An operator of coffee points in shopping centres, stations and office lobbies needs an unattended robotic coffee kiosk that sells lattes with poured art. Customers come partly for the show: two robot arms, in full view, fetch a paper cup, collect espresso and milk, pour the pattern and serve the drink. The customer orders on a screen, pays by card or code, and takes the cup without help.

The kiosk stands indoors on a level public floor. Nobody may be able to touch a powered arm, and children will try. Milk and water get spilled, so whatever touches milk or catches drips must come out for daily washing without tools. Staff refill and service it from the back and sides, and sometimes have to lead an arm by hand. The operator has already chosen the four appliances.

| Item | Target or limit |
|---|---|
| Kiosks a year | 100 |
| Outside size, doors shut, with handles and controls, without the mains cord | at most 1,800 wide x 1,650 deep x 2,100 mm high |
| Mass, dry | at most 550 kg |
| Everything a customer uses to order, pay and collect | 600 to 1,100 mm above the floor |
| Payload beyond the tool | 0.7 kg at the cup, 0.55 kg at the milk pitcher |
| Cup | 8 oz paper: rim 80, base 56, height 92 mm |
| Espresso machine | 400 x 525 x 520 mm (w x d x h), 40 kg, 2.7 kW |
| Ice dispenser | 310 x 560 x 660 mm, 32 kg |
| Foam printer | 250 x 310 x 420 mm, 9 kg |
| Cup dispenser | 340 x 285 x 560 mm, 5 kg |
| Site supply | one 230 V, 32 A socket; no water, no drain |
| Powered guards | press with at most 75 N (ISO 14120) |

---

**What settles the design**

The hard cases are an arm stretched out with its full load, a child's hand in the serving opening, and spilled milk. At 100 a year I can afford laser-cut, folded and welded sheet and sand castings, but not press tools or dies.

**1. Appliances in one row, arms in front**

Side by side the four appliances take 1,300 mm. A 1,600 mm body leaves 1,497 mm between its side walls, so about 200 mm remains for gaps. Two rows would put the rear machines out of the arms' reach. A stepped partition hides the machines' bodies and leaves their fronts open to the arms. The counter is at 950 mm and the ceiling at 1,730 mm, which clears the 660 mm ice dispenser.

**2. The cup is served below the counter**

An opening in the clear screen, standing on the counter and 179 mm high, would reach 1,129 mm. That is over the limit, and it would open straight into the arms' space. Instead a lift lowers the cup 230 mm into a booth behind the front apron. The 194 x 179 mm opening there spans 716 to 895 mm.

The lowered seat leaves a 104 mm hole in the counter, and a hand could reach up through it. So the shutter's drive gets torque only once both arm contactors have dropped out. The arms then stand braked and without power.

**3. Six axes, 579 mm to the flange**

Pouring tilts cup and pitcher while both travel. A four-axis SCARA keeps its tool upright and can't do that. The farthest task is the cup under the coffee spouts, about 660 mm from the left arm's axis. Links of 210, 210 and 159 mm, plus 112 mm to the cup's centre, give 691 mm.

**4. Two joint modules for twelve joints**

Each module has a frameless 48 V motor, a 100:1 strain wave reducer with a crossed roller output bearing, a brake, two encoders and a driver board. A planetary gearbox with 5 arc minutes of play would let the cup wander 1 mm at 691 mm, which spoils a pattern.

With estimated link masses, stretched level and 1 kg of tool and load at 0.69 m:

- **J2:** (1.0 x 0.105 + 2.3 x 0.27 + 0.9 x 0.42 + 1.0 x 0.51 + 0.2 x 0.57 + 1.0 x 0.69) x 9.81 = 23.7 N m. The large module gives 0.19 N m/A x 1.85 A x 100 x 0.7 = 24.6 N m, rated 24, peak 32.
- **J3:** about 11.6 N m against 24.
- **J4 and J5:** (1.0 x 0.09 + 0.2 x 0.155 + 1.0 x 0.27) x 9.81 = 3.8 N m. The small module is rated 5, peak 11.
- **J1 and J6:** J1 is upright and only accelerates the arm. J6 carries its load close to its axis.

J2 has almost no margin at full stretch. The drink cycle keeps the elbow bent by at least 45 degrees, but with the cup under the spouts, 660 mm out, J2 still needs about 22 N m. Large modules in the wrist would add mass just where J2 can't bear it. The brakes hold 0.35 x 100 = 35 N m and 0.08 x 100 = 8 N m, above the rated torques.

Six M4 screws join each large output to its link. At 3 kN each, friction alone carries 6 x 3,000 x 0.15 x 0.017 = 46 N m. The wrist has no cover on J4's axis, so four radial M3 screws hold it to a hub under a silicone band.

**5. Cast links, printed covers**

The links are hollow, curved and needed 200 times a year each. I choose A356, sand-cast over a core with 4 mm walls, then bored for the modules. Milling from solid can't reach the hollows through the cover openings. The six covers of each arm are laser-sintered PA12, 2.5 mm thick.

**6. Tools that suit cup and milk**

Two 7075 fingers close round the cup 61 mm above its base, at a radius of 36 mm. The cup widens above that, so it hangs by its taper and needs little squeeze. The servo's 150 N gives 75 x 6.2 / 77 = 6 N a finger. The pitcher plugs into a solid cone and comes off with one thumb screw.

**7. A welded steel body**

The frame is 40 x 40 x 2 mm S235 tube. If two counter beams alone carried all 86 kg of appliances, each would bear 422 N over 1,467 mm: 21 MPa and 1.1 mm of sag. The same section in aluminium would sag 3.4 mm. Each arm stands on a 12 mm shelf between two rails. Its peak 32 N m pulls about 210 N on each of the M6 bolts in tension.

Skins are 1.5 mm DC01, powder coated. The rinser, drip tray and pitcher bracket, which are wet every day, are 304.

**8. A screen that can grow**

The 5 mm acrylic stands 13 mm deep in a steel channel at top and bottom, on 2.5 mm foam tape. Over 20 K its 806 mm height grows 806 x 0.00007 x 20 = 1.1 mm, and the channel leaves 2 mm below it. Screws through the acrylic would invite cracks.

**9. Shutter and lift**

Each rides on a bought, sealed ball screw slide. The lift moves about 1 kg, or 10 N against 100 N. The shutter's motor can't press with more than 60 N. Acetal guides alone steer the blade. Its tail and the lift's stem each have 3.5 mm of float, against 2 mm by which the welded frame may be off.

The cup seat catches drips and is washed daily. A screw through it would need a key, and a seat that merely stood on the stem could be lifted out by a child. So the seat has its own M12 thread, 12 mm long, and comes off in about seven turns by hand. For washing, the controller stops the lift 200 mm down, with the seat 24 mm above the booth's floor, and then opens the shutter.

**10. Power, water and leads**

The kiosk draws 4,400 / 230 = 19 A. The 48 V supply gives 20 A, against an estimated 8.3 A an arm and 2.1 A for both slides. Two 18 litre barrels hold fresh and waste water and are changed together.

A 3 mm lead with power and CAN runs from board to board through tubes of 6 mm bore in the hollow joints, so no cable shows on the arms. Leads and hoses cross the counter through separate ports, and the switchgear has its own cover.

Clamps on the milk hose would need a tool every day. The foamer draws the milk, so no pressure pushes the hose off: it is pushed on at both ends without clamps, and staff pull it off from the rear for washing.

**Bought in**

- Appliances, touchscreen, printer, scanner, reader
- Motors, reducers, bearings, brakes, encoder parts
- Slides, locks, hinges, casters, safety and electrical gear, pump, refrigerator

**How the rest is made**

- Frame, tracks, trims: sawn and welded; holes drilled in jigs
- Skins, doors, steel brackets: laser-cut, folded or rolled
- Housings and bearing plates: turned, with their fits in one chucking
- Fingers, oval plates and the lift's aluminium bracket: milled

**Assembly**

1. Weld frame, counter, booth, skins, walls and ceiling; coat. The canopy band is coated apart.
2. Fit casters, customer devices, shutter, lift and rinser.
3. Fit switchgear, pump, refrigerator, barrels and drip tray.
4. Fit lamps, camera and side doors, then slide the appliances in from the rear.
5. Build the modules on the bench, then the arms; bolt them down.
6. Set the screen, lower the canopy band round it, screw on the roof, hang the rear doors.

For service, the rear doors lift off when open, once their earth straps are undone. An arm comes away with four screws and one coupler, which draws up through its plate.

**Check against the brief**

| Target | Verdict |
|---|---|
| 100 a year | met: no process here needs more |
| Size | met: about 1,629 x 1,492 x 1,858 mm over isolator knob, screen and handles |
| 550 kg | to be tested: 430 kg is only an estimate |
| 600 to 1,100 mm | met: 716 to 938 mm |
| Payload 0.7 / 0.55 kg | to be tested: J2 needs 23.7 of its rated 24 N m at full stretch; if the links weigh more than estimated, it needs a stronger motor |
| Cup and appliances | met for size and mass; the cup's arm can't reach the ice dispenser, so ice would have to go by way of the pitcher: to be tested |
| 230 V, 32 A, no plumbing | met: 19 A, barrels |
| Guard force 75 N | 60 N by the motor's limit; to be tested |
| No contact with a powered arm | interlocked; stopping times to be tested. That the 5 mm acrylic and its channels withstand a child's push or blow isn't shown, and has to be worked out before release |
| Washing without tools | met for pitcher, drip tray, cup seat and milk hose; missed for rinser, shutter and booth floor, which are fixed and wiped in place; not shown for the espresso machine's drip tray and milk wands, which its supplier must confirm |
| Refilling and service from back and sides | barrels, milk and cups: by the rear doors; missed for cup seat and receipt paper, which are reached from the front |
| Arm led by hand | to be tested: with a mode key turned and an enabling grip held, a tool button releases the brakes |

Trade-offs, and points that stay open:

- The 600 ml pitcher may hold only about 530 ml of milk.
- The arms' seams are narrow gaps, about IP40, so they must be wiped and not hosed. Such gaps don't keep spilled milk out either: I still have to work out seals for the seams and covers.
- The drip tray has no drain and relies on daily emptying.
- Staff take the cup seat out at the front, through the pickup opening, and change the receipt paper at the printer's own front, not from the back or sides as the brief has it. This is open: the buyer must say whether it will do, or both need a way from behind.
- The reducers' tilting capacity and the encoder chip's footprint must be confirmed with their suppliers before ordering.

To the buyer: the model below still shows the rinser, shutter and booth floor fixed in place. I won't release the kiosk for building until whatever catches drips there comes out without tools for daily washing, because old milk left on them could make a customer ill. The rinser's two hoses are clamped about 920 mm in from the rear, too far to reach, so I have to work out couplings that part by hand and a way out past the arms. The shutter leaves its guides only after a drop of about 480 mm, so I have to work out a way for staff to take it out that a customer can't use. The booth's floor is welded in, and needs a tray over it that staff can lift out by hand but a customer can't.

design.py (build123d, millimetres) builds the pieces and their assembly, and ends with product, the parts list, where each made piece names the folder of its shop programs. Its other words: bodies: what moves as one, the first standing still; joins: how the copies of a body hold; joints: a tree, each at 0 in the pose drawn; stops: copies that meet at the end of a range; loops: pins that close a linkage; couples: gears, screws, belts and cables; cables: drawn only; order: each copy with the way it comes from, and how far; show: about six seconds of the product at work; yearly: how many are made in a year; spec: the ratings, loads, sizes and flows of such a product; drives: what moves each axis; tools: tool points with their payload. Part 1 of 5:

FILE: design.py
"""Two-arm latte art kiosk: a welded steel body with a clear screen, two six-axis arms, a cup lift and a pickup shutter."""

import functools
import math
from collections import defaultdict, namedtuple

from build123d import *


LOW = (Align.CENTER, Align.CENTER, Align.MIN)

# ---------------------------------------------------------------- sizes of an arm
SHOULDER_Z, UPPER_ARM, FOREARM, HAND = 183, 210, 210, 159
FOOT_D, FOOT_H, FOOT_PCD = 124, 32.5, 110
SEAM = 0.5  # between two links
J2_Y, J3_Y, J5_Y = -12, 17, -13  # end faces of the links that hold these joints
FOREARM_Y = -6
J1_Z, J4_Z, J6_Z = FOOT_H + SEAM, 120, 123
WRIST_Z = J4_Z + SEAM - FOREARM
SHOULDER_R, ELBOW_R, WRIST_R = 46, 41, 34
WALL, COVER_WALL, CROWN = 4, 2.5, 0.4
ROUND = 0.552  # fullness of a circle; 1 is nearly square

# Rows of a link: y, z of its one flank, y, z of the other, half its width, fullness at either flank.
SHOULDER_ROWS = (
    (-47, J1_Z, 47, J1_Z, 47, ROUND, ROUND), (-47, 78, 47, 75, 47, ROUND, ROUND), (-43, 96, 48, 85, 47, ROUND, 0.58),
    (-30, 106, 53, 93, 46, 0.58, 0.65), (-11, 108, 59, 102, 45, 0.65, 0.75), (-1, 115, 62, 114, 45, 0.75, 0.8),
    (0, 133, 62, 133, 45, 0.85, 0.85), (0, SHOULDER_Z, 62, SHOULDER_Z, SHOULDER_R + CROWN, 0.9, 0.85))
UPPER_ARM_ROWS = (
    (-65, 0, -20, 0, SHOULDER_R + CROWN, 0.85, 0.9), (-64, 45, -21, 42, 43, 0.85, 0.9), (-62, 80, -20, 62, 39, 0.85, 0.85),
    (-57, 103, -14, 73, 37, 0.8, 0.75), (-42, 114, -4, 78, 36, 0.75, 0.7), (-15, 121, 15, 84, 36, 0.7, 0.7),
    (8, 127, 38, 92, 36, 0.7, 0.75), (19, 137, 53, 104, 36, 0.75, 0.8), (23, 152, 57, 127, 37, 0.85, 0.85),
    (24, 175, 57, 168, 39, 0.9, 0.85), (24, UPPER_ARM, 57, UPPER_ARM, ELBOW_R + CROWN, 0.9, 0.85))
FOREARM_ROWS = (
    (-58, 0, 8, 0, ELBOW_R + CROWN, 0.88, 0.9), (-57, 35, 9, 35, 39, 0.88, 0.85), (-53, 58, 14, 50, 37, 0.8, 0.7),
    (-44, 74, 25, 60, 35, 0.65, 0.58), (-40, 88, 28, 76, WRIST_R, ROUND, ROUND), (-40, 102, 28, 100, WRIST_R, ROUND, ROUND),
    (-40, J4_Z, 28, J4_Z, WRIST_R, ROUND, ROUND))
WRIST_ROWS = (
    (-34, WRIST_Z, 34, WRIST_Z, WRIST_R, ROUND, ROUND), (-34, -70, 34, -70, WRIST_R, ROUND, ROUND), (-29, -58, 36, -62, 33, 0.56, 0.6),
    (-16, -52, 42, -55, 32, 0.6, 0.7), (-1, -47, 48, -46, 31, 0.65, 0.8), (4, -36, 51, -34, 32, 0.8, 0.88),
    (4, 0, 51, 0, WRIST_R + CROWN, 0.9, 0.88))
HAND_ROWS = (
    (-46, 0, -17, 0, WRIST_R + CROWN, 0.85, 0.9), (-46, 30, -16, 30, 32, 0.85, 0.85), (-46, 48, -10, 46, 31, 0.8, 0.7),
    (-44, 61, 10, 52, 32, 0.72, 0.6), (-39, 70, 27, 58, 33, 0.6, 0.56), (-34, 82, 34, 73, WRIST_R, ROUND, ROUND),
    (-34, 102, 34, 100, WRIST_R, ROUND, ROUND), (-34, J6_Z, 34, J6_Z, WRIST_R, ROUND, ROUND))

RANGES = (360, 125, 130, 360, 120, 360)  # each way from the arm standing straight up
POSES = {"left": (-80, -32.5, -107.5, -82.3, -96.4, 50.4), "right": (108.5, 26.5, 107.5, 108.7, 71.6, -47.1)}
RATIO = 100
LEAD_IN, LOOSE, PLAY, TIGHT = 0.5, 0.1, 0.04, 0.02
RING_D, RING_BORE, RING_Z = 97, 90, 25
FOOT_SEAT_Z, FOOT_ROOM_D = 8, 50


class Module(namedtuple("Module", "name d pcd bolt bolts bolt_l body stator winding rotor core stack shaft bearing bearing_d flange spline ring "
                                  "cup out_d out_pcd out_bolt out_l spigot recess web rated peak speed "
                                  "pilot tie tie_l boss brake_d brake_l disc_d disc_z spacer lead_r")):
    """A joint module. Its z runs along the axis toward the output, from the shoulder that it is screwed to."""
    mount = property(lambda m: 2 * m.flange)  # the reducer's back
    front_bearing = property(lambda m: m.mount - 1 - BEARING_W)
    stator_z = property(lambda m: m.front_bearing - END_ROOM - m.stack)
    floor = property(lambda m: m.stator_z - END_ROOM)
    back = property(lambda m: m.floor - BEARING_W - 2)
    ring_z = property(lambda m: m.mount + m.spline)
    face = property(lambda m: m.ring_z + m.ring)
    out_z = property(lambda m: m.face + 4)
    mouth = property(lambda m: m.recess + SEAM)  # the driven link's end face
    brake_z = property(lambda m: m.back + m.boss)  # the face round the rear bearing's boss
    board_z = property(lambda m: m.brake_z - m.brake_l - m.spacer)
    tail = property(lambda m: m.board_z + WHEEL_Z)  # the rotor shaft's rear end
    tube_z = property(lambda m: m.board_z + MAGNET_Z)


# The joint modules. Rated and peak torque are the motor's through a reducer of 70 %: the large motor gives 0.19 N m/A at 1.85 and 2.4 A,
# the small one 0.125 N m/A at 0.8 and 1.3 A, though its rated torque is set lower, at 5 N m. At full speed either turns against 40 V of the 48 V bus.
LARGE = Module("Large", d=72, pcd=65, bolt=3, bolts=6, bolt_l=30, body=57, stator=50, winding=46, rotor=29, core=17, stack=14, shaft=15, bearing=6802, bearing_d=24,
               flange=3, spline=7, ring=11, cup=44, out_d=48, out_pcd=34, out_bolt=4, out_l=12, spigot=20, recess=12, web=5, rated=24, peak=32, speed=120,
               pilot=56, tie=2.5, tie_l=10, boss=2, brake_d=48, brake_l=14, disc_d=31, disc_z=8.2, spacer=10, lead_r=18)
SMALL = Module("Small", d=58, pcd=52, bolt=2.5, bolts=4, bolt_l=25, body=45, stator=38, winding=36, rotor=21, core=14, stack=10, shaft=12, bearing=6801, bearing_d=21,
               flange=2.5, spline=5, ring=8, cup=32, out_d=36, out_pcd=24, out_bolt=3, out_l=8, spigot=14, recess=10, web=4, rated=5, peak=11, speed=180,
               pilot=44, tie=2, tie_l=8, boss=0, brake_d=44, brake_l=2.4, disc_d=26.4, disc_z=5, spacer=12, lead_r=16.5)
BEARING_W, WAVE_T, COLLAR, SPIGOT_H = 5, 0.6, 7, 3
END_TURNS, END_ROOM = 2.3, 3  # the height of the coils beyond the stack, and the room for them
SHAFT_END, SHAFT_FLAT, SHAFT_BORE, TUBE_D, TUBE_WALL, TUBE_STOP = 11, 5.1, 8.5, 7, 0.5, 1
PILOT_H, SNUG, SUNK = 1.5, 0.01, 0.2  # with this play at the bearing plate's pilots, the wave generator runs within 0.02 of the spline's axis
WHEEL_D, WHEEL_T, WHEEL_Z, TRACK_R, WHEEL_LINES, MAGNET_T, MAGNET_Z = 28, 1.2, 3.7, 11, 576, 1.4, 1.7  # heights over the board; the lines come to the reader's 212 an inch
BRAKE_BORE, BRAKE_PILOT, DISC_T, LEAD_ANGLE, HALL_ANGLE, HALL_R = 16, 29, 2, 60, 195, 18.6
BOARD_D, BOARD_T, BOARD_PCD, BOARD_BORE = 45, 1.6, 38, 7
BUS_D, BUSH_H, COUPLER_W, COUPLER_L = 3, 1.5, 7, 18
DOWEL_D, DOWEL_L = 3, 8
HUB_D, HUB_H, HUB_ROOM = 60, 7, 32
BAND_W, BAND_T = 9, 0.8
LAND, BOSS_D, BOSS_H, COVER_SEAT = 5, 8, 11, 2
CORE_MIN = 5

TOOL_PCD, TOOL_PILOT, TOOL_PIN_D, TOOL_PIN_L = 50, 31.5, 6, 10  # ISO 9409-1-50-4-M6
BUTTON_D, BUTTON_DEPTH, BUTTON_Z, BUTTON_ANGLES = 11, 5, -17, (144, 216)
CONE_BARREL, CONE_L, NOSE_D, CONE_SEAT = 12, 47, 21, 8
PUSHER_D, PUSHER_TAIL, PUSHER_Z, SPOOL_D, SPOOL_BORE = 20, 12, 25, 11, 12
PIVOT_X, PIVOT_Z, KNUCKLE_X, KNUCKLE_D, WAIST_R, PIN_L = 10.5, 35, 4.3, 4, 1.6, 16
SLOT_L, SLOT_W, SLOT_Z = 42, 6.2, 29
CUP_RIM, CUP_BASE, CUP_H, CUP_HELD = 80, 56, 92, 61  # an 8 oz paper cup, and how far above its base the fingers take it
CUP_R = round((CUP_BASE + (CUP_RIM - CUP_BASE) * CUP_HELD / CUP_H) / 2)
FINGER_T, FINGER_W, CUP_Z, FINGER_GAP, FINGER_OPEN = 6, 6, 112, 33, 16  # open, the tips stand 97 apart
GRIP = round((PIVOT_X - KNUCKLE_X) * math.sin(math.radians(FINGER_OPEN)), 1)  # the servo's stroke
PITCHER_Z, PITCHER_R, PITCHER_NECK, PITCHER_LOW, PITCHER_TOP = 88, 45, 39, -75, 36
SOCKET_L, TONGUE_W, NOTCH_W, NOTCH_DEEP, THUMB_Z, THUMB_SEAT, THUMB_L = 17, 12, 4.6, 2.5, 35, 16.5, 25  # the pitcher's mount
TONGUE_X = (SOCKET_L - SLOT_W) / 2 + math.sqrt(SLOT_W ** 2 - FINGER_T ** 2) / 2  # where the tongue's corners seat in the socket's round end

# ---------------------------------------------------------------- sizes of the kiosk
HALF, FRONT, CORNER, SKIN = 800, -650, 180, 1.5
REAR = 630
SKIRT_Z, SKIRT_TOP, COUNTER_Z, CEILING_Z, TOP_Z = 60, 700, 950, 1730, 1858
OVERHANG, DECK, CLEAT_W, CLEAT_H = 25, 2, 40, 22
APRON_LOW, APRON_HIGH, WAVE_IN, WAVE_OUT, WAVE_R = 570, 668, 412, 568, 100
TUBE, TUBE_T, PAN_Z, FRAME_FRONT = 40, 2, 80, -450
FRAME_X, FRAME_REAR = HALF - OVERHANG - SKIN - TUBE / 2, REAR - TUBE / 2
FRAME_LOW, FRAME_TOP = PAN_Z + DECK, COUNTER_Z - DECK
RAIL_L, SIDE_L, LEG_L = 2 * FRAME_X - TUBE, FRAME_REAR - FRAME_FRONT - TUBE, FRAME_TOP - FRAME_LOW
UPRIGHT_L, POST_L = LEG_L - 2 * TUBE, CEILING_Z - COUNTER_Z
BEAM_Y, BEARER_YS, JOIST_Y, PLATE_T, CASTER_PLATE = -180, (60, 300), 95, 12, 70
BEARER_L = FRAME_REAR - JOIST_Y - TUBE
CASTERS = [(sx * (FRAME_X - (TUBE + CASTER_PLATE) / 2), y) for sx in (-1, 1) for y in (FRAME_FRONT + (TUBE + CASTER_PLATE) / 2, FRAME_REAR - (TUBE + CASTER_PLATE) / 2)]
SCREEN_IN, SCREEN_T, SCREEN_END, POST_IN = 4, 5, -385, 10
SCREEN_GAP, BOND, BEAD_T, BEAD_H = 2, 2.5, 5, 15  # the screen stands in a channel behind the apron and in one behind the canopy band
CHANNEL, SCREEN_LAP, SILL_Z = SCREEN_IN + SCREEN_T + BOND + BEAD_T, BEAD_H - SCREEN_GAP, COUNTER_Z - BEAD_H - BEAD_T
POST_X = HALF - POST_IN - TUBE / 2
WALL_X = POST_X - TUBE / 2
ROOF_Z, TAB_W, TAB_L, TAB_T, TAB_HOLE = TOP_Z - 3 - SKIN, 30, 30, 3, 20
ROOF_TABS = [*[Pos(s * (HALF - SKIN), y) * Rot(Z=90 * s) for s in (-1, 1) for y in (-400, 80, 560)],
             *[Pos(x, y) * Rot(Z=turn) for x in (-400, 400) for y, turn in ((FRONT + SKIN, 0), (REAR - SKIN, 180))]]
CANOPY_MID = (CEILING_Z + SKIN + ROOF_Z) / 2
BAND_TAB_L, BAND_TAB_HOLE = 44, 32
BAND_TABS = [*[Pos(s * (HALF - SKIN), y) * Rot(Z=90 * s) for s in (-1, 1) for y in (-450, 500)], *[Pos(x, FRONT + SKIN) for x in (-555, -185, 185, 555)]]
PARTITION_Y, PARTITION_SCREWS = 20, ((TAB_HOLE + SKIN - WALL_X, 990), (WALL_X - SKIN - TAB_HOLE, 1050))
HATCH_FRONT, HATCH_REAR, HATCH_TOP, TRIM_W, TRIM_T = SCREEN_END + TUBE, 12, 1650, 25, 5
TRIMS = {"Door jamb": HATCH_TOP - COUNTER_Z, "Door header": PARTITION_Y - HATCH_FRONT + TRIM_W - 1}
DOOR_W, DOOR_H, DOOR_D, DOOR_AJAR, LATCH_Y, LATCH_Z = 450, 745, 19, 214, 70, 1090
TRACK_W, TRACK_H, TRACK_T, TRACK_PLAY = 25, 10, 2, 1
TRACKS = {"Door track": 820, "Upper track": 480}  # the door is set into the lower one behind the upper one's end
LOCK_D, LOCK_L, LOCK_W, LOCK_DEEP, SPINDLE_D, SQUARE, CAM_T, CAM_R, CAM_GAP = 22, 100, 18, 12, 12, 8, 3, 28, 0.3
KEEPER_W, KEEPER_H, KEEPER_L, KEEPER_T, KEEPER_OFF = 30, 20, 28, 3, 36
STRIKE_W, STRIKE_L, STRIKE_BAR, BARB_W, TAIL_L, TAIL_ANGLE = 14, 26, 6, 8, 70, 55
SWITCH_PITCH, TAG_T, SIDE_SWITCH, ACCESS_LOCK_Z, STANDOFF_L = 56, 14, (70, 1500), 1320, 16
BUFFER_D, BUFFER_H, BUTTON_HOLE, STOP_AT, RESET_AT, STOP_TRAVEL = 20, 15, 22, (510, 1300), (510, 1200), 4
MODE_AT, HOLDER_AT, HOLDER_OUT, HOLDER_DEEP, ENABLER_D, ENABLER_L, ENABLER_TAIL = (510, 1400), (510, 1560), 24, 28, 32, 130, 20
ISOLATOR_AT, ISOLATOR_BODY, ISOLATOR_DEEP, ISOLATOR_PITCH = (-150, 800), 60, 100, 76
OPENINGS = ((-707, 1158), (-351, 1473), (375, 1628))  # left edge and top of each step in the partition
DISPLAY_W, DISPLAY_H, DISPLAY_D, DISPLAY_Z, VESA = 328, 206, 30, 1600, 75
ARM_X, ARM_Y = {"left": -347, "right": 523}, -372
OVAL_W, OVAL_PITCH, OVAL_T, SHELF_W, LEAD_HOLE = 142, 126, 10, 290, 20
SHELF_D = BEAM_Y - FRAME_FRONT - TUBE
PICKUP_W, PICKUP_H, PICKUP_R, PICKUP_Z = 194, 179, 22, 805.5
BOOTH_W, BOOTH_REAR, BOOTH_Z = 222, -497, 712
BOOTH_H, BOOTH_X, SKIN_Y = FRAME_TOP - BOOTH_Z - DECK, (BOOTH_W - SKIN) / 2, FRONT + OVERHANG + SKIN  # x and y: inside the booth's walls and the lower skin
# Sensors on the booth's walls: name, side, y, z, length.
EYES = (("Light curtain sender", -1, -637, PICKUP_Z, 170), ("Light curtain receiver", 1, -637, PICKUP_Z, 170), ("Cup sensor", -1, -555, 760, 40))
LIFT_Y, SEAT_D, SEAT_H, STEM_D, STROKE, CARRIAGE_Z, CARRIAGE_L, CARRIAGE_OUT = -555, 100, 12, 25, 230, 660, 36, 33
BRACKET_W, BRACKET_T, BRACKET_LOW, BRACKET_TOP, CARRIAGE_PITCH = 40, 8, 652, 676, 24
SEAT_THREAD = 12  # the cup seat's thread, as long as it is wide: the seat is unscrewed by hand for washing
FLOAT = 3.5  # each way, at the stem's foot and the shutter's coupling, against 2 by which the welded frame may be off
SHUTTER_Y, SHUTTER_W, SHUTTER_TOP, SHUTTER_X, SHUTTER_LOW = -615, 210, 938, 80, 683
SHUTTER_TAILS, TAIL_END, COUPLING_Y, COUPLING_D, COUPLING_H, COUPLING_WASHER, DRIVE_T = (55, 95), -560, -575, 7, 3, 1.5, 4
SHUTTER_SWITCH, SHUTTER_SWITCH_L = (-580, 690), 40  # y and z on the left rib, out of reach under the booth's floor
GUIDE_W, GUIDE_T, GUIDE_L, GUIDE_Z, GUIDE_LIP, GROOVE_W, GROOVE_DEEP, GUIDE_SEAT = 25, 12, 490, 702, 7, 3, 8, 8
GUIDE_SCREWS, MOUTH_W, MOUTH_L = [(u, 10) for u in (-190, -65, 65, 190)], 7, 8  # from the groove's middle
EDGE_W, EDGE_H, EDGE_GRIP = 6, 8, 6  # the shutter's rubber edge
RIB_T, RIB_W, RIB_FOOT, SKIN_RIB_W, SKIN_RIB_ZS = 3, 58, 30, 20, (390, 692)
SKIN_RIB_L = HALF - CORNER - BOOTH_X - RIB_T
DRIP_W, DRIP_L, DRIP_H, DRIP_T, DRIP_END_H, GRIP_SLOT, RUNNER_W, RUNNER_L, RUNNER_PLAY = 214, 870, 30, 1, 66, (90, 22), 20, 800, 1.5
BRIDGE_W, BRIDGE_H, DRIP_Z = 240, 78, FRAME_LOW + TUBE + DECK  # the slides' uprights stand on a bridge over the tray
SLIDE_FOOT = FRAME_LOW + TUBE + BRIDGE_H
STEM_L, SEAT_HOLE = COUNTER_Z - SEAT_H - BRACKET_TOP, SEAT_D + 4
WEDGE_W, WEDGE_H, WEDGE_AT, WEDGE_LEAN, WEDGE_FOOT, BEZEL_T = 276, 210, (-281, -734, 862), 45, 688, 3
GLASS_W, GLASS_H, GLASS_R, GLASS_UP, BEZEL_SCREWS = 260, 174, 10, 5, (262, 194)
PRINTER_AT, SCANNER_AT, READER_AT = (211, 853), (211, 743), (360, 814)
PRINTER_BODY, SCANNER_BODY, DEVICE_PITCH = (80, 84), (40, 36), {"Receipt printer": 94, "Code scanner": 52, "Payment reader": 60}
TRAY_W, TRAY_D, TRAY_AT, WELL_X, WELL_D, WELL_H, WELL_T, WELL_R = 326, 168, (-47, -293), 28, 146, 50, 1, 8
PIPE_D, PIPE_L, PIPE_TOP, DRAIN_OFF, DRAIN_L, NOZZLE_H, BARB_L = 20, 150, 1026, 40, 30, 12, 22
LAMP_X, LAMP_Y, LAMP_HOLE, CAMERA_AT, CAMERA_PITCH = 283, -312, 70, (-722, -515), 96
SPEAKER_AT, CUPS_AT, MAGAZINE_TOP = (-470, -360), (-550, 60), 560  # the magazines end 220 under the ceiling
FAN_AT, INTAKE_AT, FAN_D, FAN_PITCH = (600, 440), (560, -230), 116, 105
PORT_D = 44  # leads and hoses pass the counter apart, and none of them over the switchgear
PORTS = {"signals": (-520, 550), "printer": (-150, 555), "milk": (-60, 555), "mains": (170, 560), "water": (250, 560), "drains": (330, 560)}
ANTENNA_X, ANTENNA_D, ANTENNA_H, ANTENNA_STEM = PORTS["signals"][0], 54, 20, 14  # over the signal leads' riser
REAR_DOOR_W, REAR_DOOR_H, REAR_DOOR_GAP, HINGE_OUT, HINGE_PITCH, LOCK_X, LOCK_PITCH = 743, 821, 4, 14, 600, 40, 710
HINGE_X, REAR_FACE = REAR_DOOR_GAP / 2 + REAR_DOOR_W + HINGE_OUT, REAR + 1 + DOOR_D
REAR_DOOR_ZS = {"lower": (FRAME_LOW + FRAME_TOP) / 2, "upper": (COUNTER_Z + CEILING_Z) / 2}
PANEL_W, PANEL_H, PANEL_AT, RAIL_ZS, DIN_L, DIN_H = 560, 650, (280, 525), (230, 30, -190), 480, 7.5
LANES, CASE_D, CASE_LIP, COVER_TONGUES, COVER_PITCH = (135, -90), 160, 30, (-200, 200), 500  # the leads run in lanes between the rows
SUPPLY_X, EAR_PITCH = 165, 145
PLUG_D, CORD_END = 66, (-400, REAR + 70)
EARTH_AT, PAN_STUDS, WALL_STUD, DOOR_STUD = (-85, 165), ((-540, 560), (620, 540), (-690, -260)), (570, 1317), (330, 0)
BARRELS, FRIDGE_AT, FRIDGE_FEET = {"waste": (255, 395), "fresh": (535, 395)}, (-290, 330), (280, 300)
PUMP_AT, PUMP_PITCH, FILTER_AT, INLET_AT, INLET_D, LEAK_AT = (340, 0), 100, (660, 180), (-640, -165), 25, (395, 220)

# ---------------------------------------------------------------- holes
PITCH = {2: 0.4, 2.5: 0.45, 3: 0.5, 4: 0.7, 5: 0.8, 6: 1, 12: 1.75}
CLEAR = {2: 2.4, 2.5: 2.9, 3: 3.4, 4: 4.5, 5: 5.5, 6: 6.6}
UP, DOWN = (0, 0, 1), (0, 0, -1)
# kind: plain, ream, pin (blind, reamed), tap (through), blind (tapped), sink (for a countersunk screw), flat (counterbore), or one of INSERT_HOLE
Hole = namedtuple("Hole", "at along d depth kind")
INSERT_HOLE = {"clinch nut": {3: 4.2, 4: 5.4}, "rivet nut": {4: 6}, "stud": {4: 4}, "standoff": {4: 7.2}}  # what gives a thin sheet its thread
RIVET_FLANGE, RIVET_L, RIVET_THREAD = 0.8, 11, 7


def spot(place, x=0, y=0, z=0):
    return tuple(round(v, 4) for v in (place * Pos(x, y, z)).position)


def way(place, x=0, y=0, z=0):
    return tuple(round(v, 6) for v in (place * Pos(x, y, z)).position - place.position)


def circle_of(pcd, count, first=0):
    return [(pcd / 2 * math.cos(a), pcd / 2 * math.sin(a)) for a in (math.radians(first + 360 * k / count) for k in range(count))]


def grid_of(wide, high, x=0, y=0):
    return sorted({(x + i * wide / 2, y + j * high / 2) for i in (-1, 1) for j in (-1, 1)})


def holes(points, z, d, depth, kind="plain", place=Pos()):
    """Holes from height z, downward for a positive depth and upward for a negative one."""
    return [Hole(spot(place, x, y, z), way(place, z=-math.copysign(1, depth)), d, abs(depth), kind) for x, y in points]


def radial(angle, r, z):
    """A place on a round wall, its z outward."""
    return Rot(Z=angle) * Pos(r, 0, z) * Rot(Y=90)


def core_depth(hole):
    return hole.depth + 2 * PITCH[hole.d]


def bore_of(hole):
    return {"sink": CLEAR, **INSERT_HOLE}.get(hole.kind, {}).get(hole.d, hole.d)


def bolt_circle(m):
    return circle_of(m.pcd, m.bolts, 180 / m.bolts)


def tie_circle(m):
    """Two screws make housing, bearing plate and reducer one unit on the bench."""
    return circle_of(m.pcd, 2)


def lead_ways(m):
    """Where the motor's phase leads and its Hall lead leave the housing."""
    return [circle_of(2 * m.lead_r, 1, angle)[0] for angle in (LEAD_ANGLE, HALL_ANGLE)]


def out_circle(m):
    return circle_of(m.out_pcd, m.bolts, 180 / m.bolts)


def web_holes(m, place=Pos(), deep=None):
    """Where a link is screwed and dowelled to a module's output, drilled from the module's side."""
    deep = deep or m.web
    return holes(out_circle(m), m.out_z, CLEAR[m.out_bolt], -deep, place=place) + holes([(m.out_pcd / 2, 0)], m.out_z, DOWEL_D + LOOSE, -deep, place=place)


def axis_at(point, toward, x=(1, 0, 0)):
    return Location(Plane(point, x_dir=x, z_dir=toward))


# A module's place in a link, the radius of the barrel round it, and how far that barrel runs into the link.
Seat = namedtuple("Seat", "m place r reach")
# A cover: its plane and side, the round ends (z, radius) of the opening under it, and its screws (x, z).
Lid = namedtuple("Lid", "y side head far screws")
Link = namedtuple("Link", "rows sockets mouths lids")

J1 = Seat(LARGE, axis_at((0, 0, J1_Z + LARGE.recess), DOWN, (0, -1, 0)), 47, 0)
J2 = Seat(LARGE, axis_at((0, J2_Y + LARGE.recess, SHOULDER_Z), (0, -1, 0), UP), SHOULDER_R, 43)
J3 = Seat(LARGE, axis_at((0, J3_Y - LARGE.recess, 0), (0, 1, 0), DOWN), ELBOW_R, 42)
J4 = Seat(SMALL, Pos(0, FOREARM_Y, J4_Z - SMALL.recess) * Rot(Z=90), WRIST_R, 0)
J5 = Seat(SMALL, axis_at((0, J5_Y + SMALL.recess, 0), (0, -1, 0), UP), WRIST_R, 40)
J6 = Seat(SMALL, Pos(0, 0, J6_Z - SMALL.recess) * Rot(Z=90), WRIST_R, 0)
J2_OUT = Seat(LARGE, axis_at((0, J2_Y + LARGE.recess, 0), (0, -1, 0), DOWN), SHOULDER_R, 30)
J3_OUT = Seat(LARGE, axis_at((0, J3_Y - LARGE.recess, UPPER_ARM), (0, 1, 0), UP), ELBOW_R, 23)
J4_OUT = Pos(0, 0, WRIST_Z - SMALL.mouth)
J5_OUT = Seat(SMALL, axis_at((0, J5_Y + SMALL.recess, 0), (0, -1, 0), DOWN), WRIST_R, 18)
J6_OUT = Pos(0, 0, J6_Z - SMALL.recess - HAND) * Rot(Z=45)
LIDS = {
    "Shoulder cover": Lid(49, 1, (SHOULDER_Z, 33), (SHOULDER_Z - 56, 28), ((0, SHOULDER_Z + 38), (-35, SHOULDER_Z - 62), (35, SHOULDER_Z - 62))),
    "Lower arm cover": Lid(-49, -1, (0, 35), (76, 24), ((0, -40), (-30.5, 80), (30.5, 80))),
    "Upper arm cover": Lid(44, 1, (UPPER_ARM, 30), (UPPER_ARM - 80, 24), ((0, UPPER_ARM + 35), (-31, UPPER_ARM - 55), (31, UPPER_ARM - 55))),
    "Elbow cover": Lid(-44, -1, (0, 30), (38, 22), ((0, -34.5), (-28, 45), (28, 45))),
    "Wrist cover": Lid(37, 1, (0, 24), (-26, 19), ((0, 28.5), (-25, -33), (25, -33))),
    "Hand cover": Lid(-37, -1, (0, 23), (43, 18), ((0, -28), (-24, 42), (24, 42)))}
LINKS = {
    "Shoulder": Link(SHOULDER_ROWS, (J1, J2), (), ("Shoulder cover",)),
    "Upper arm": Link(UPPER_ARM_ROWS, (), (J2_OUT, J3_OUT), ("Lower arm cover", "Upper arm cover")),
    "Forearm": Link(FOREARM_ROWS, (J3, J4), (), ("Elbow cover",)),
    "Wrist": Link(WRIST_ROWS, (J5,), (), ("Wrist cover",)),
    "Hand": Link(HAND_ROWS, (J6,), (J5_OUT,), ("Hand cover",))}
HUB_SCREWS = [radial(angle, WRIST_R, SMALL.out_z + HUB_H / 2) for angle in (45, 135, 225, 315)]
BUTTONS = [radial(angle, WRIST_R, BUTTON_Z) for angle in BUTTON_ANGLES]
FOOT_BOLTS, BOARD_SCREWS, PIVOTS = circle_of(FOOT_PCD, 4, 45), circle_of(BOARD_PCD, 3), grid_of(2 * PIVOT_X, 0)
TOOL_PIN = circle_of(TOOL_PCD, 1, 45)
GRUB, THUMB = radial(270, WRIST_R, CONE_BARREL / 2), radial(180, WRIST_R, THUMB_Z)
ACROSS_TOOL = Pos(Z=PIVOT_Z) * Rot(X=-90)  # z along the finger pins
WEDGE = Pos(*WEDGE_AT) * Rot(X=90 - WEDGE_LEAN)
WEDGE_LINE = [spot(WEDGE, 0, side * (WEDGE_H - SKIN) / 2, -SKIN / 2)[1:] for side in (1, -1)]
WEDGE_LINE = [(FRONT, WEDGE_LINE[0][1]), *WEDGE_LINE, (FRONT - 0.6, WEDGE_FOOT)]
PANEL = Location(Plane.YZ.offset(TUBE / 2 + RIVET_FLANGE - FRAME_X)) * Pos(*PANEL_AT)
CASE_REAR = axis_at((PANEL_W / 2 + DECK / 2, 0, CASE_LIP - 12), (1, 0, 0), (0, 1, 0))  # on the electrical plate's rear lip
SUPPLY_SCREWS, COVER_SCREWS = grid_of(0, EAR_PITCH, SUPPLY_X, RAIL_ZS[1]), grid_of(COVER_PITCH, 0)
# The side doors, shut: the middle of the outer face, z inward. The left one slides along x, the right one is hinged at its +x edge.
SLIDER = axis_at((-WALL_X - (TRACK_W + DOOR_D) / 2, HATCH_FRONT + 1 + DOOR_W / 2, COUNTER_Z + TRACK_T + DOOR_H / 2), (1, 0, 0), (0, 1, 0))
ACCESS = axis_at((WALL_X + 2 + DOOR_D, HATCH_FRONT + 5 + DOOR_W / 2, COUNTER_Z + 4 + DOOR_H / 2), (-1, 0, 0), (0, -1, 0))
DOOR_TRAVEL = HATCH_REAR - HATCH_FRONT - 1
ENABLER = Pos(SKIN - WALL_X + HOLDER_OUT, HOLDER_AT[0], HOLDER_AT[1] - HOLDER_DEEP / 2)
BUFFER_AT = (HATCH_REAR + DOOR_W + BUFFER_D / 2, LATCH_Z)


def on_door(door, y, z):
    """A place on the kiosk's side as a side door's x and y."""
    return spot(door.inverse(), door.position.X, y, z)[:2]


# Each door's locks: the spindle, with the key cylinder toward -y
LOCKS = {"Side door": [Pos(*on_door(SLIDER, HATCH_FRONT + 1 + LATCH_Y, LATCH_Z))],
         "Access panel": [Pos(*on_door(ACCESS, PARTITION_Y + SKIN + KEEPER_OFF, ACCESS_LOCK_Z))],
         "Rear door": [Pos(LOCK_X - (REAR_DOOR_W + REAR_DOOR_GAP) / 2, s * LOCK_PITCH / 2) * Rot(Z=90 - 90 * s) for s in (-1, 1)]}
LOCK_SCREWS, REAR_SWITCHES = ((0, 18), (0, -LOCK_L - 7)), grid_of(240, 0, 0, FRAME_REAR)
LINER_SCREWS = [on_door(ACCESS, y, z) for y in (-322, 2) for z in (1145, 1585)]
SIDE_SWITCH_SCREWS, CUPS_SCREWS = grid_of(0, SWITCH_PITCH, *SIDE_SWITCH), grid_of(280, 0, 20, 272)
GUIDES = [axis_at((s * BOOTH_X, SHUTTER_Y, GUIDE_Z), (-s, 0, 0), (0, 0, s)) for s in (-1, 1)]  # x along the groove, y to the rear, z toward the blade
CARRIAGE_Y, CARRIAGE_SCREWS = FRAME_FRONT - TUBE / 2 - CARRIAGE_OUT, grid_of(CARRIAGE_PITCH, 0, 0, CARRIAGE_Z)
ON_BOOTH = Pos(Z=-BOOTH_Z - DECK)
DEVICES = {"Receipt printer": PRINTER_AT, "Code scanner": SCANNER_AT, "Payment reader": READER_AT}


def lid_face(lid):
    """The plane that a cover lies on, its z outward; the cover's (x, z) are its x and y."""
    return axis_at((0, lid.y, 0), (0, lid.side, 0), (-lid.side, 0, 0))


def socket_holes(seat):
    return holes(bolt_circle(seat.m), 0, seat.m.bolt, COLLAR, "tap", seat.place)


def lid_holes(lid):
    return holes(lid.screws, 0, 2.5, 7, "blind", lid_face(lid))


def button_holes(at):
    return holes([(0, 0)], 0, BUTTON_D, BUTTON_DEPTH, "flat", at) + holes([(0, 0)], -BUTTON_DEPTH, 3, 14, place=at)


def cone_holes():
    """What holds a cone on the tool flange."""
    return (holes(circle_of(TOOL_PCD, 2), SLOT_Z + 6, 10.5, SLOT_Z + 6 - CONE_SEAT, "flat") + holes(circle_of(TOOL_PCD, 2), CONE_SEAT, CLEAR[6], CONE_SEAT)
            + holes(TOOL_PIN, 0, TOOL_PIN_D - 1.5 * TIGHT, -TOOL_PIN_L / 2, "pin"))


def vent(length):
    return holes([(0, length / 2)], TUBE / 2, 5, TUBE_T, place=Rot(X=90))


HOLES = {
    **{f"{m.name} housing": holes(bolt_circle(m), 0, CLEAR[m.bolt], -m.flange) + holes(BOARD_SCREWS, m.brake_z, 2, *((m.brake_z - m.floor, "tap") if m.boss else (-4.8, "blind")))
       + holes(lead_ways(m), m.brake_z, 2.5, m.brake_z - m.floor) + holes(tie_circle(m), SUNK, m.tie, SUNK - m.flange, "sink") for m in (LARGE, SMALL)},
    **{f"{m.name} bearing plate": holes(bolt_circle(m) + tie_circle(m), m.mount, CLEAR[m.bolt], m.flange) for m in (LARGE, SMALL)},
    **{name: [h for s in link.sockets for h in socket_holes(s)] + [h for s in link.mouths for h in web_holes(s.m, s.place)]
       + [h for lid in link.lids for h in lid_holes(LIDS[lid])] for name, link in LINKS.items()},
    "Foot": holes(FOOT_BOLTS, RING_Z, 11, RING_Z - FOOT_SEAT_Z, "flat") + holes(FOOT_BOLTS, FOOT_SEAT_Z, CLEAR[6], FOOT_SEAT_Z) + web_holes(LARGE, J1.place),
    "Wrist hub": web_holes(SMALL) + [h for at in HUB_SCREWS for h in holes([(0, 0)], HUB_D / 2 - WRIST_R, 3, 7, "blind", at)],
    "Tool flange": web_holes(SMALL, J6_OUT) + holes(circle_of(TOOL_PCD, 4), 0, 6, 10, "blind") + holes(TOOL_PIN, 0, TOOL_PIN_D + TIGHT, TOOL_PIN_L / 2 + 1, "pin")
    + [h for at in BUTTONS for h in button_holes(at)],
    "Tool cone": cone_holes() + holes(PIVOTS, 18, 5, 18 - PIN_L / 2 - 1, "flat", ACROSS_TOOL) + holes(PIVOTS, PIN_L / 2 + 1, DOWEL_D - TIGHT, PIN_L + 10, "ream", ACROSS_TOOL)
    + holes([(0, 0)], 0, 5, 14, place=GRUB) + holes([(0, 0)], -14, 4, WRIST_R - PUSHER_D / 2 - 13.5, "tap", GRUB),
    "Pitcher cone": cone_holes() + holes([(0, 0)], 0, 6, WRIST_R - THUMB_SEAT, "flat", THUMB) + holes([(0, 0)], THUMB_SEAT - WRIST_R, 4, THUMB_SEAT - SOCKET_L / 2 + 0.5, "tap", THUMB),
    "Finger": holes([(PIVOT_X, PIVOT_Z)], FINGER_T / 2, DOWEL_D + PLAY, FINGER_T, "ream"),
    "Oval plate": holes(FOOT_BOLTS, OVAL_T, CLEAR[6], OVAL_T) + holes(FOOT_BOLTS, OVAL_T, 6, OVAL_T, "sink", Pos(-OVAL_PITCH)) + holes([(0, 0)], OVAL_T, LEAD_HOLE, OVAL_T),
    "Arm shelf": [h for x in (0, -OVAL_PITCH) for h in holes(FOOT_BOLTS, PLATE_T, 6, PLATE_T, "tap", Pos(x))],
    "Caster plate": holes([(0, 0)], PLATE_T, 12, PLATE_T, "tap"),
    "Cross rail": vent(RAIL_L), "Side rail": vent(SIDE_L), "Fridge bearer": vent(BEARER_L), "Leg": vent(LEG_L), "Post": vent(POST_L),
    "Door sill": vent(RAIL_L) + holes([(0, RAIL_L / 2 + u) for x, _ in REAR_SWITCHES for u, _ in grid_of(SWITCH_PITCH, 0, x)], TUBE / 2, 4, TUBE_T, "rivet nut", Rot(Z=-90) * Rot(X=90)),
    "Slide upright": [h for d, side in ((CLEAR[4], 1), (9, -1))
                      for h in holes([(0, z - SLIDE_FOOT) for z in (CARRIAGE_Z - STROKE, CARRIAGE_Z)], side * TUBE / 2, d, side * TUBE_T, place=Rot(X=90))],
    "Panel upright": vent(UPRIGHT_L) + holes(grid_of(0, PANEL_H - 40, 0, PANEL_AT[1] - FRAME_LOW - TUBE), TUBE / 2, 4, TUBE_T, "rivet nut", Rot(X=90)),
    "Floor pan": holes(grid_of(FAN_PITCH, FAN_PITCH, *INTAKE_AT) + grid_of(PUMP_PITCH, 0, *PUMP_AT) + grid_of(PUMP_PITCH, 0, *FILTER_AT), DECK, 4, DECK, "clinch nut")
    + holes(PAN_STUDS, 0, 4, -DECK, "stud"),
    "Ceiling": holes(grid_of(FAN_PITCH, FAN_PITCH, *FAN_AT) + [p for at in REAR_SWITCHES for p in grid_of(SWITCH_PITCH, 0, *at)], 0, 4, -SKIN, "clinch nut")
    + holes(grid_of(0, CAMERA_PITCH, *CAMERA_AT), 0, 3, -SKIN, "clinch nut") + holes([spot(at, y=BAND_TAB_HOLE)[:2] for at in BAND_TABS], 0, 4, -SKIN, "standoff"),
    "Counter": holes(CUPS_SCREWS, DECK, 4, DECK, "clinch nut", Pos(*CUPS_AT)),
    "Side wall": holes(SIDE_SWITCH_SCREWS, 0, 4, -SKIN, "clinch nut") + holes([WALL_STUD], SKIN, 4, SKIN, "stud"),
    "Door wall": holes(SIDE_SWITCH_SCREWS + grid_of(SWITCH_PITCH, 0, *HOLDER_AT), SKIN, 4, SKIN, "clinch nut") + holes([BUFFER_AT], 0, 4, -SKIN, "clinch nut") + holes([WALL_STUD], 0, 4, -SKIN, "stud"),
    "Side door": holes(grid_of(DOOR_W - 110, 465, 0, 68), 0, 4, -SKIN, "stud"),  # for the operator's poster board
    "Access panel": holes(LINER_SCREWS, 0, 4, -SKIN, "standoff"),
    "Tab": holes([(0, TAB_HOLE)], TAB_T, 4, TAB_T, "tap"),
    "Booth": [h for at in GUIDES for h in holes(GUIDE_SCREWS, 0, 4, SKIN, "clinch nut", ON_BOOTH * at) if h.at[2] > 0],
    "Front rib": holes([(SHUTTER_Y + v, GUIDE_Z + u) for u, v in GUIDE_SCREWS if u < 0], RIB_T, 4, RIB_T, "tap"),
    "Shutter guide": holes(GUIDE_SCREWS, GUIDE_T, 10, GUIDE_T - GUIDE_SEAT, "flat") + holes(GUIDE_SCREWS, GUIDE_SEAT, CLEAR[5], GUIDE_SEAT),
    "Shutter arm": holes([(0, COUPLING_Y)], SHUTTER_LOW + COUPLING_H + DRIVE_T, 4, DRIVE_T, "tap"),
    "Lift bracket": holes([(0, LIFT_Y)], BRACKET_TOP, 6 + 2 * FLOAT, BRACKET_T) + holes(CARRIAGE_SCREWS, -CARRIAGE_Y, CLEAR[4], -BRACKET_T, place=Rot(X=90)),
    "Rear door": holes([DOOR_STUD], 0, 4, -SKIN, "stud"),
    "Screen wedge": holes(grid_of(*BEZEL_SCREWS), 0, 3, SKIN, "clinch nut", WEDGE),
    "Electrical plate": holes([p for z in RAIL_ZS for p in grid_of(DIN_L - 20, 0, 0, z)] + SUPPLY_SCREWS, DECK, 4, DECK, "clinch nut") + holes([EARTH_AT], 0, 4, -DECK, "stud")
    + holes(COVER_SCREWS, 0, 4, DECK, "clinch nut", CASE_REAR),
    "Lift stem": holes([(0, 0)], STEM_L, SEAT_THREAD, SEAT_THREAD + 2, "blind") + holes([(0, 0)], 0, 6, -13, "blind"),
    "Rinser well": holes([(DRAIN_OFF, 0)], WELL_T, PIPE_D - 4, WELL_T)}
HOLES["Wrist"] += [h for at in HUB_SCREWS for h in holes([(0, 0)], -0.2, 3, WALL - 0.2, "sink", J4_OUT * at)]


# ---------------------------------------------------------------- features
def rod(d, z0, z1, place=Pos()):
    return place * Solid.make_cylinder(d / 2, abs(z1 - z0), Plane.XY.offset(min(z0, z1)))


def cone(d0, d1, z0, z1, place=Pos()):
    return place * Solid.make_cone(d0 / 2, d1 / 2, z1 - z0, Plane.XY.offset(z0))


def block(x0, x1, y0, y1, z0, z1, r=0, along=Axis.Z):
    box = Solid.make_box(x1 - x0, y1 - y0, z1 - z0, Plane((x0, y0, z0)))
    return box.fillet(r, box.edges().filter_by(along)) if r else box


def cut(*tools):
    add(list(tools), mode=Mode.SUBTRACT)


def drill(listed):
    """Cuts a list of holes; threads are drawn at their major diameter."""
    for counterbores in (True, False):
        tools = []
        for h in (h for h in listed if (h.kind == "flat") == counterbores):
            place = Location(Plane(h.at, z_dir=h.along))
            tool = rod(bore_of(h), -0.5, h.depth + (0 if h.kind in ("flat", "blind", "pin") else 0.5), place)
            if h.kind == "pin":
                tool += rod(round(h.d - 0.2, 1), 0, h.depth + 1, place)
            if h.kind == "blind":
                tool += rod(h.d - PITCH[h.d], 0, core_depth(h), place)
            if h.kind == "sink":
                tool += cone(2.24 * h.d + 1, h.d, -0.5, 0.62 * h.d, place)
            tools.append(tool)
        if tools:
            cut(*tools)


def chamfered(points):
    """A third number at a corner is its chamfer."""
    out = []
    for k, p in enumerate(points):
        near = (points[k - 1], points[(k + 1) % len(points)]) if len(p) > 2 else ()
        out += [tuple(p[i] + (q[i] - p[i]) * p[2] / math.dist(p[:2], q[:2]) for i in (0, 1)) for q in near] or [p]
    return out


def half_section(points):
    """The sketch of a round piece from (radius, z) corners."""
    return Face(Wire.make_polygon([(r, 0, z) for r, z in chamfered(points)]))


def outline(points, plane=Plane.XY):
    """A sketch from corners; a third number at a corner is its radius."""
    face = Face(Wire.make_polygon([p[:2] for p in points]))
    for x, y, r in (p for p in points if len(p) > 2):
        face = face.fillet_2d(r, [face.vertices().sort_by_distance((x, y, 0))[0]])
    return plane * (face if face.normal_at().Z > 0 else -face)


def strip(points, t, r, plane=Plane.XY):
    """The section of a bent sheet from the corners of its middle line; r is the inside radius."""
    corners, edges, ends = [Vector(p) for p in points], [], []
    runs = [(b - a).normalized() for a, b in zip(corners, corners[1:])]
    for side in (t / 2, -t / 2):
        left = [Vector(-u.Y, u.X) * side for u in runs]
        at = corners[0] + left[0]
        ends.append((at, corners[-1] + left[-1]))
        for corner, u, v, a, b in zip(corners[1:], runs, runs[1:], left, left[1:]):
            back = (r + t / 2) * math.tan(math.radians(u.get_angle(v)) / 2)
            edges += [Edge.make_line(at, corner - u * back + a), Edge.make_tangent_arc(corner - u * back + a, u, at := corner + v * back + b)]
        edges.append(Edge.make_line(at, ends[-1][1]))
    face = Face(Wire(edges + [Edge.make_line(a, b) for a, b in zip(*ends)]))
    return plane * (face if face.normal_at().Z > 0 else -face)


# ---------------------------------------------------------------- outer bodies of the links
def quarters(ya, za, yb, zb, half, full_a, full_b):
    """The four curves of one row."""
    a, b = Vector(0, ya, za), Vector(0, yb, zb)
    mid, out = (a + b) / 2, []
    for tip, full, side, way in ((a, full_a, 1, 1), (b, full_b, 1, -1), (b, full_b, -1, 1), (a, full_a, -1, -1)):
        x = Vector(side * half, 0, 0)
        out.append(Edge.make_bezier(*[tip, tip + x * full, mid + x + (tip - mid) * full, mid + x][::way]))
    return out


def even(rows, count=25):
    """Rows at even steps, on curves that pass through the given ones and never overshoot them."""
    steps = [(math.dist(a[:2], b[:2]) + math.dist(a[2:4], b[2:4])) / 2 for a, b in zip(rows, rows[1:])]
    rates = [[(v - u) / h for u, v in zip(a, b)] for a, b, h in zip(rows, rows[1:], steps)]
    slopes = [rates[0], *([2 * p * q / (p + q) if p * q > 0 else 0 for p, q in zip(a, b)] for a, b in zip(rates, rates[1:])), rates[-1]]
    out = []
    for i in range(count):
        s, k = i * sum(steps) / (count - 1), 0
        while k < len(steps) - 1 and s > steps[k]:
            s, k = s - steps[k], k + 1
        t, h = s / steps[k], steps[k]
        out.append([(1 + 2 * t) * (1 - t) ** 2 * a + t * (1 - t) ** 2 * h * p + t * t * (3 - 2 * t) * b + t * t * (t - 1) * h * q
                    for a, b, p, q in zip(rows[k], rows[k + 1], slopes[k], slopes[k + 1])])
    return out


def inset(rows, wall):
    """The rows of the room inside a wall."""
    out = []
    for k, row in enumerate(rows):
        before, after, moved = rows[max(k - 1, 0)], rows[min(k + 1, len(rows) - 1)], []
        for i, side in ((0, 1), (2, -1)):
            lean = math.atan2(after[i] - before[i], after[i + 1] - before[i + 1]) if 0 < k < len(rows) - 1 else 0
            moved += [row[i] + side * wall * math.cos(lean), row[i + 1] - side * wall * math.sin(lean)]
        out.append([*moved, row[4] - wall, *row[5:]])
    return out

@functools.cache
def limb(rows, wall=0):
    """A link's loft. An end that is a joint's head is closed by half a turn of its row about the joint's axis."""
    laid = inset(even(rows), wall)
    faces = list(Solid.make_loft([Wire(quarters(*row)) for row in laid]).faces())
    for row, given, way in ((laid[0], rows[0], 1), (laid[-1], rows[-1], -1)):
        if given[5] != ROUND:
            faces = [f for f in faces if f.geom_type != GeomType.PLANE or abs(f.center().Z - row[1]) > 1]
            faces += [Face.revolve(edge, 180, Axis((0, 0, row[1]), (0, way, 0))) for edge in quarters(*row)[:2]]
    return Solid(Shell(faces)).fix()


@functools.cache
def link_outside(name):
    """A link with its covers on, as one solid."""
    link = LINKS[name]
    barrels = [rod(2 * s.r, s.m.recess, s.m.recess - s.reach, s.place) for s in link.sockets if s.reach]
    barrels += [rod(2 * s.r, s.m.mouth, s.m.mouth + s.reach, s.place) for s in link.mouths]
    return limb(link.rows).fuse(*barrels)


def beyond(lid, z=0):
    return lid_face(lid) * block(-100, 100, -300, 300, z, 60)


def opening(lid, z0, z1):
    """The way in under a cover."""
    (za, ra), (zb, rb) = lid.head, lid.far
    lean, side = math.asin((ra - rb) / abs(zb - za)), math.copysign(1, zb - za)
    a, b = [[(s * r * math.cos(lean), z + side * r * math.sin(lean), z0) for s in (1, -1)] for z, r in (lid.head, lid.far)]
    rim = Wire([Edge.make_three_point_arc(a[0], (0, za - side * ra, z0), a[1]), Edge.make_line(a[1], b[1]),
                Edge.make_three_point_arc(b[1], (0, zb + side * rb, z0), b[0]), Edge.make_line(b[0], a[0])])
    return lid_face(lid) * Solid.extrude(Face(rim), (0, 0, z1 - z0))


@functools.cache
def link_room(name):
    """The hollow of a link: behind its collars and webs, under the covers' lands and round their bosses."""
    link = LINKS[name]
    lids = [LIDS[lid] for lid in link.lids]
    room = limb(link.rows, WALL)
    for s in (s for s in link.sockets if s.reach):
        room += rod(2 * (s.r - WALL), -COLLAR + 1, s.m.recess - s.reach, s.place)
    for lid in lids:
        room = room - beyond(lid, -LAND) + opening(lid, -LAND - 1, 30)
        room -= [rod(BOSS_D, -BOSS_H, 1, lid_face(lid) * Pos(*at)) for at in lid.screws]
    room -= [rod(2 * s.r - 2, -COLLAR, s.m.recess + 1, s.place) for s in link.sockets]
    room -= [rod(2 * s.r - 2, s.m.recess, s.m.out_z + s.m.web, s.place) for s in link.mouths]
    for s, lid in zip(link.mouths, lids):
        web = s.m.out_z + s.m.web
        if abs(lid.y - spot(s.place, z=web)[1]) - LAND < CORE_MIN:  # the land stands on the web
            room -= rod(2 * s.r - 2, web - 1, web + CORE_MIN, s.place) - opening(lid, -LAND - CORE_MIN - 1, 1)
    if name == "Wrist":
        room -= rod(2 * WRIST_R - 2, SMALL.recess, SMALL.out_z + HUB_H + 3, J4_OUT)
    return room


# ---------------------------------------------------------------- pieces of an arm
def make_link(name):
    link = LINKS[name]
    with BuildPart() as part:
        add(link_outside(name))
        cut(*[beyond(LIDS[lid]) for lid in link.lids])
        cut(link_room(name))
        for m, place, _, _ in link.sockets:
            cut(rod(m.d, 0, m.recess + 1, place) + cone(m.d, m.d + 2 * LEAD_IN + 2, m.recess - LEAD_IN, m.recess + 1, place) + rod(m.body + 1, -COLLAR - 0.5, 1, place))
        for m, place, _, _ in link.mouths:
            cut(rod(m.d + 2, m.recess, m.out_z, place) + rod(m.spigot, m.out_z - 1, m.out_z + m.web + 0.5, place))
        if name == "Wrist":
            top = SMALL.out_z + HUB_H
            cut(rod(HUB_D, SMALL.recess, top, J4_OUT) + cone(HUB_D + 2 * LEAD_IN + 2, HUB_D, SMALL.mouth - 1, SMALL.mouth + LEAD_IN, J4_OUT) + rod(HUB_D - 14, top - 1, top + 3.5, J4_OUT))
        drill(HOLES[name])
    return part.part


def make_cover(name):
    lid, of = LIDS[name], next(key for key, link in LINKS.items() if name in link.lids)
    with BuildPart() as part:
        add(limb(LINKS[of].rows) & beyond(lid))
        cut(limb(LINKS[of].rows, COVER_WALL) & opening(lid, -1, 30))
        drill(holes(lid.screws, 20, 5, 20 - COVER_SEAT, "flat", lid_face(lid)) + holes(lid.screws, COVER_SEAT, CLEAR[2.5], COVER_SEAT, place=lid_face(lid)))
    return part.part


def housing_section(m):
    bore, seat, deep = (m.stator + PLAY) / 2, (m.bearing_d + TIGHT) / 2, m.floor - BEARING_W - WAVE_T
    boss = [((BRAKE_PILOT - PLAY) / 2, m.brake_z), ((BRAKE_PILOT - PLAY) / 2, m.back, 0.3)] if m.boss else []
    return [(bore, m.flange, LEAD_IN), ((m.d - PLAY) / 2, m.flange), ((m.d - PLAY) / 2, 0, 0.3), (m.body / 2, 0), (m.body / 2, m.brake_z, LEAD_IN), *boss, (seat - 1.5, m.back),
            (seat - 1.5, deep), (seat, deep), (seat, m.floor, 0.3), (m.winding / 2, m.floor), (m.winding / 2, m.stator_z), (bore, m.stator_z)]


def plate_section(m):
    """One pilot enters the housing and the other the circular spline; the bearing seat is M6."""
    seat, rim, spigot, pilot, top = (m.bearing_d - SNUG) / 2, (m.d - PLAY) / 2, (m.stator + PLAY - SNUG) / 2, (m.pilot - SNUG) / 2, m.mount + PILOT_H
    return [(seat - 1.5, m.mount), (m.cup / 2 + 0.5, m.mount), (m.cup / 2 + 0.5, top), (pilot, top), (pilot, m.mount), (rim, m.mount), (rim, m.flange, 0.3), (spigot, m.flange),
            (spigot, m.front_bearing, LEAD_IN), (seat, m.front_bearing, 0.3), (seat, m.mount - 1), (seat - 1.5, m.mount - 1)]


def shaft_section(m, stock=0):
    """The bearing seats are k5, and are ground in one holding with the wave generator's."""
    end, core = (SHAFT_END - PLAY) / 2, (m.core - PLAY) / 2
    nose, seat = (SHAFT_END - TIGHT) / 2 + stock, (m.shaft + TIGHT / 2) / 2 + stock
    return [(SHAFT_BORE / 2, m.ring_z), (nose, m.ring_z, 0.3), (nose, m.mount + 0.5), (seat, m.mount + 0.5, 0.2), (seat, m.front_bearing), (core, m.front_bearing, 0.3),
            (core, m.stator_z), (core + 1, m.stator_z), (core + 1, m.floor + 1), (core, m.floor + 1), (core, m.floor), (seat, m.floor),
            (seat, m.floor - BEARING_W, 0.2), (end, m.floor - BEARING_W), (end, m.tail, 0.3), (SHAFT_BORE / 2, m.tail)]


def shaft_ends(m):
    return (m.mount + 0.5, m.ring_z), (m.tail, m.floor - BEARING_W)


def make_rotor_shaft(m):
    """A flat at either end drives the wave generator and the brake disc"""
    with BuildPart() as part:
        revolve(half_section(shaft_section(m)), Axis.Z)
        cut(*[block(SHAFT_FLAT, SHAFT_END, -SHAFT_END, SHAFT_END, *end) for end in shaft_ends(m)])
    return part.part


def sections():
    """Half sections of the turned pieces."""
    web, low = J1_Z + LARGE.recess - LARGE.out_z, SMALL.out_z + J6_OUT.position.Z
    groove = (KNUCKLE_D + PLAY) / 2
    taper = [(NOSE_D / 2, CONE_L), (WRIST_R, CONE_BARREL), (WRIST_R, 0, LEAD_IN), ((TOOL_PILOT - PLAY) / 2, 0), ((TOOL_PILOT - PLAY) / 2, -SPIGOT_H, LEAD_IN)]
    return {
        **{f"{m.name} {part}": section(m) for m in (LARGE, SMALL) for part, section in (("housing", housing_section), ("bearing plate", plate_section))},
        "Foot": [(LARGE.d / 2 + 1, FOOT_H, LEAD_IN), ((RING_BORE - 0.1) / 2, FOOT_H, LEAD_IN), ((RING_BORE - 0.1) / 2, RING_Z), (RING_D / 2, RING_Z), (RING_D / 2 + 1, RING_Z - 3),
                 (FOOT_D / 2, 2), (FOOT_D / 2, 0), (FOOT_ROOM_D / 2, 0), (FOOT_ROOM_D / 2, web - LARGE.web), (LARGE.spigot / 2, web - LARGE.web), (LARGE.spigot / 2, web, LEAD_IN), (LARGE.d / 2 + 1, web)],
        "Light ring": [(RING_BORE / 2, FOOT_H), (RING_D / 2, FOOT_H, LEAD_IN), (RING_D / 2, RING_Z), (RING_BORE / 2, RING_Z)],
        "Wrist hub": [(HUB_ROOM / 2, SMALL.out_z + HUB_H), ((HUB_D - PLAY) / 2, SMALL.out_z + HUB_H, LEAD_IN), ((HUB_D - PLAY) / 2, SMALL.out_z), (SMALL.spigot / 2, SMALL.out_z, LEAD_IN),
                      (SMALL.spigot / 2, SMALL.out_z + SMALL.web), (HUB_ROOM / 2, SMALL.out_z + SMALL.web)],
        "Tool flange": [(TOOL_PILOT / 2, 0, LEAD_IN), (WRIST_R, 0, LEAD_IN), (WRIST_R, J6_Z + SEAM - HAND), (SMALL.d / 2 + 1, J6_Z + SEAM - HAND, LEAD_IN), (SMALL.d / 2 + 1, low),
                        (SMALL.spigot / 2, low, LEAD_IN), (SMALL.spigot / 2, low + SMALL.web), (TOOL_PILOT / 2, low + SMALL.web)],
        "Tool cone": [(SPOOL_BORE / 2, CONE_L), *taper, ((PUSHER_D + PLAY) / 2, -SPIGOT_H, LEAD_IN), ((PUSHER_D + PLAY) / 2, PUSHER_Z), (SPOOL_BORE / 2, PUSHER_Z)],
        "Pitcher cone": [(0, CONE_L), *taper, (0, -SPIGOT_H)],  # solid, so that no milk or rinse water gets into the wrist
        "Finger spool": [(CLEAR[2] / 2, PIVOT_Z + 4), (SPOOL_D / 2, PIVOT_Z + 4, 0.3), (SPOOL_D / 2, PIVOT_Z + groove), (2, PIVOT_Z + groove), (2, PIVOT_Z - groove), (SPOOL_D / 2, PIVOT_Z - groove),
                         (SPOOL_D / 2, PIVOT_Z - 5, 0.3), (CLEAR[2] / 2, PIVOT_Z - 5)],
        "Cup seat": [(0, SEAT_H - 3), (CUP_R - 4, SEAT_H - 3), (CUP_R + 2, SEAT_H), (SEAT_D / 2, SEAT_H, 1), (SEAT_D / 2, 0, 1),
                     (SEAT_THREAD / 2, 0), (SEAT_THREAD / 2, -SEAT_THREAD, 1), (0, -SEAT_THREAD)],
        "Rinser nozzle": [(2, NOZZLE_H), (PIPE_D / 2 - 4, NOZZLE_H), (PIPE_D / 2, NOZZLE_H - 6), (PIPE_D / 2, 0), (PIPE_D / 2 - 2.1, 0), (PIPE_D / 2 - 2.1, -6, LEAD_IN), (2, -6)],
        "Rinser barb": [(2, 6), (PIPE_D / 2 - 2.1, 6, LEAD_IN), (PIPE_D / 2 - 2.1, 0), (PIPE_D / 2, 0), (PIPE_D / 2, -4, LEAD_IN), (3.4, -4),  # for a hose of 6 mm bore
                        (3.4, -6), (3, -6), (3, 6 - BARB_L), (3.4, 6 - BARB_L), (3.4, 5 - BARB_L), (2.7, -BARB_L), (2, -BARB_L)]}


def make_turned(name):
    with BuildPart() as part:
        revolve(half_section(sections()[name]), Axis.Z)
        if name in ("Tool cone", "Pitcher cone"):
            with BuildSketch(Plane.XY.offset(SLOT_Z)):
                SlotOverall(SLOT_L if name == "Tool cone" else SOCKET_L, SLOT_W)
            extrude(amount=CONE_L, mode=Mode.SUBTRACT)
        drill(HOLES.get(name, []))
    return part.part


def make_cable_tube(m):
    """Turns with the output, guards the lead and carries the output's encoder ring"""
    with BuildPart() as part:
        with BuildSketch(Plane.XY.offset(m.tube_z)):
            Circle(TUBE_D / 2)
            Circle(TUBE_D / 2 - TUBE_WALL, mode=Mode.SUBTRACT)
        extrude(amount=m.out_z + SPIGOT_H - TUBE_STOP - m.tube_z)
    return part.part


def make_driver_board():
    with BuildPart() as part:
        with BuildSketch():
            Circle(BOARD_D / 2)
            Circle(BOARD_BORE / 2, mode=Mode.SUBTRACT)
            with Locations(*BOARD_SCREWS):
                Circle(1.1, mode=Mode.SUBTRACT)
        extrude(amount=BOARD_T)
    return part.part
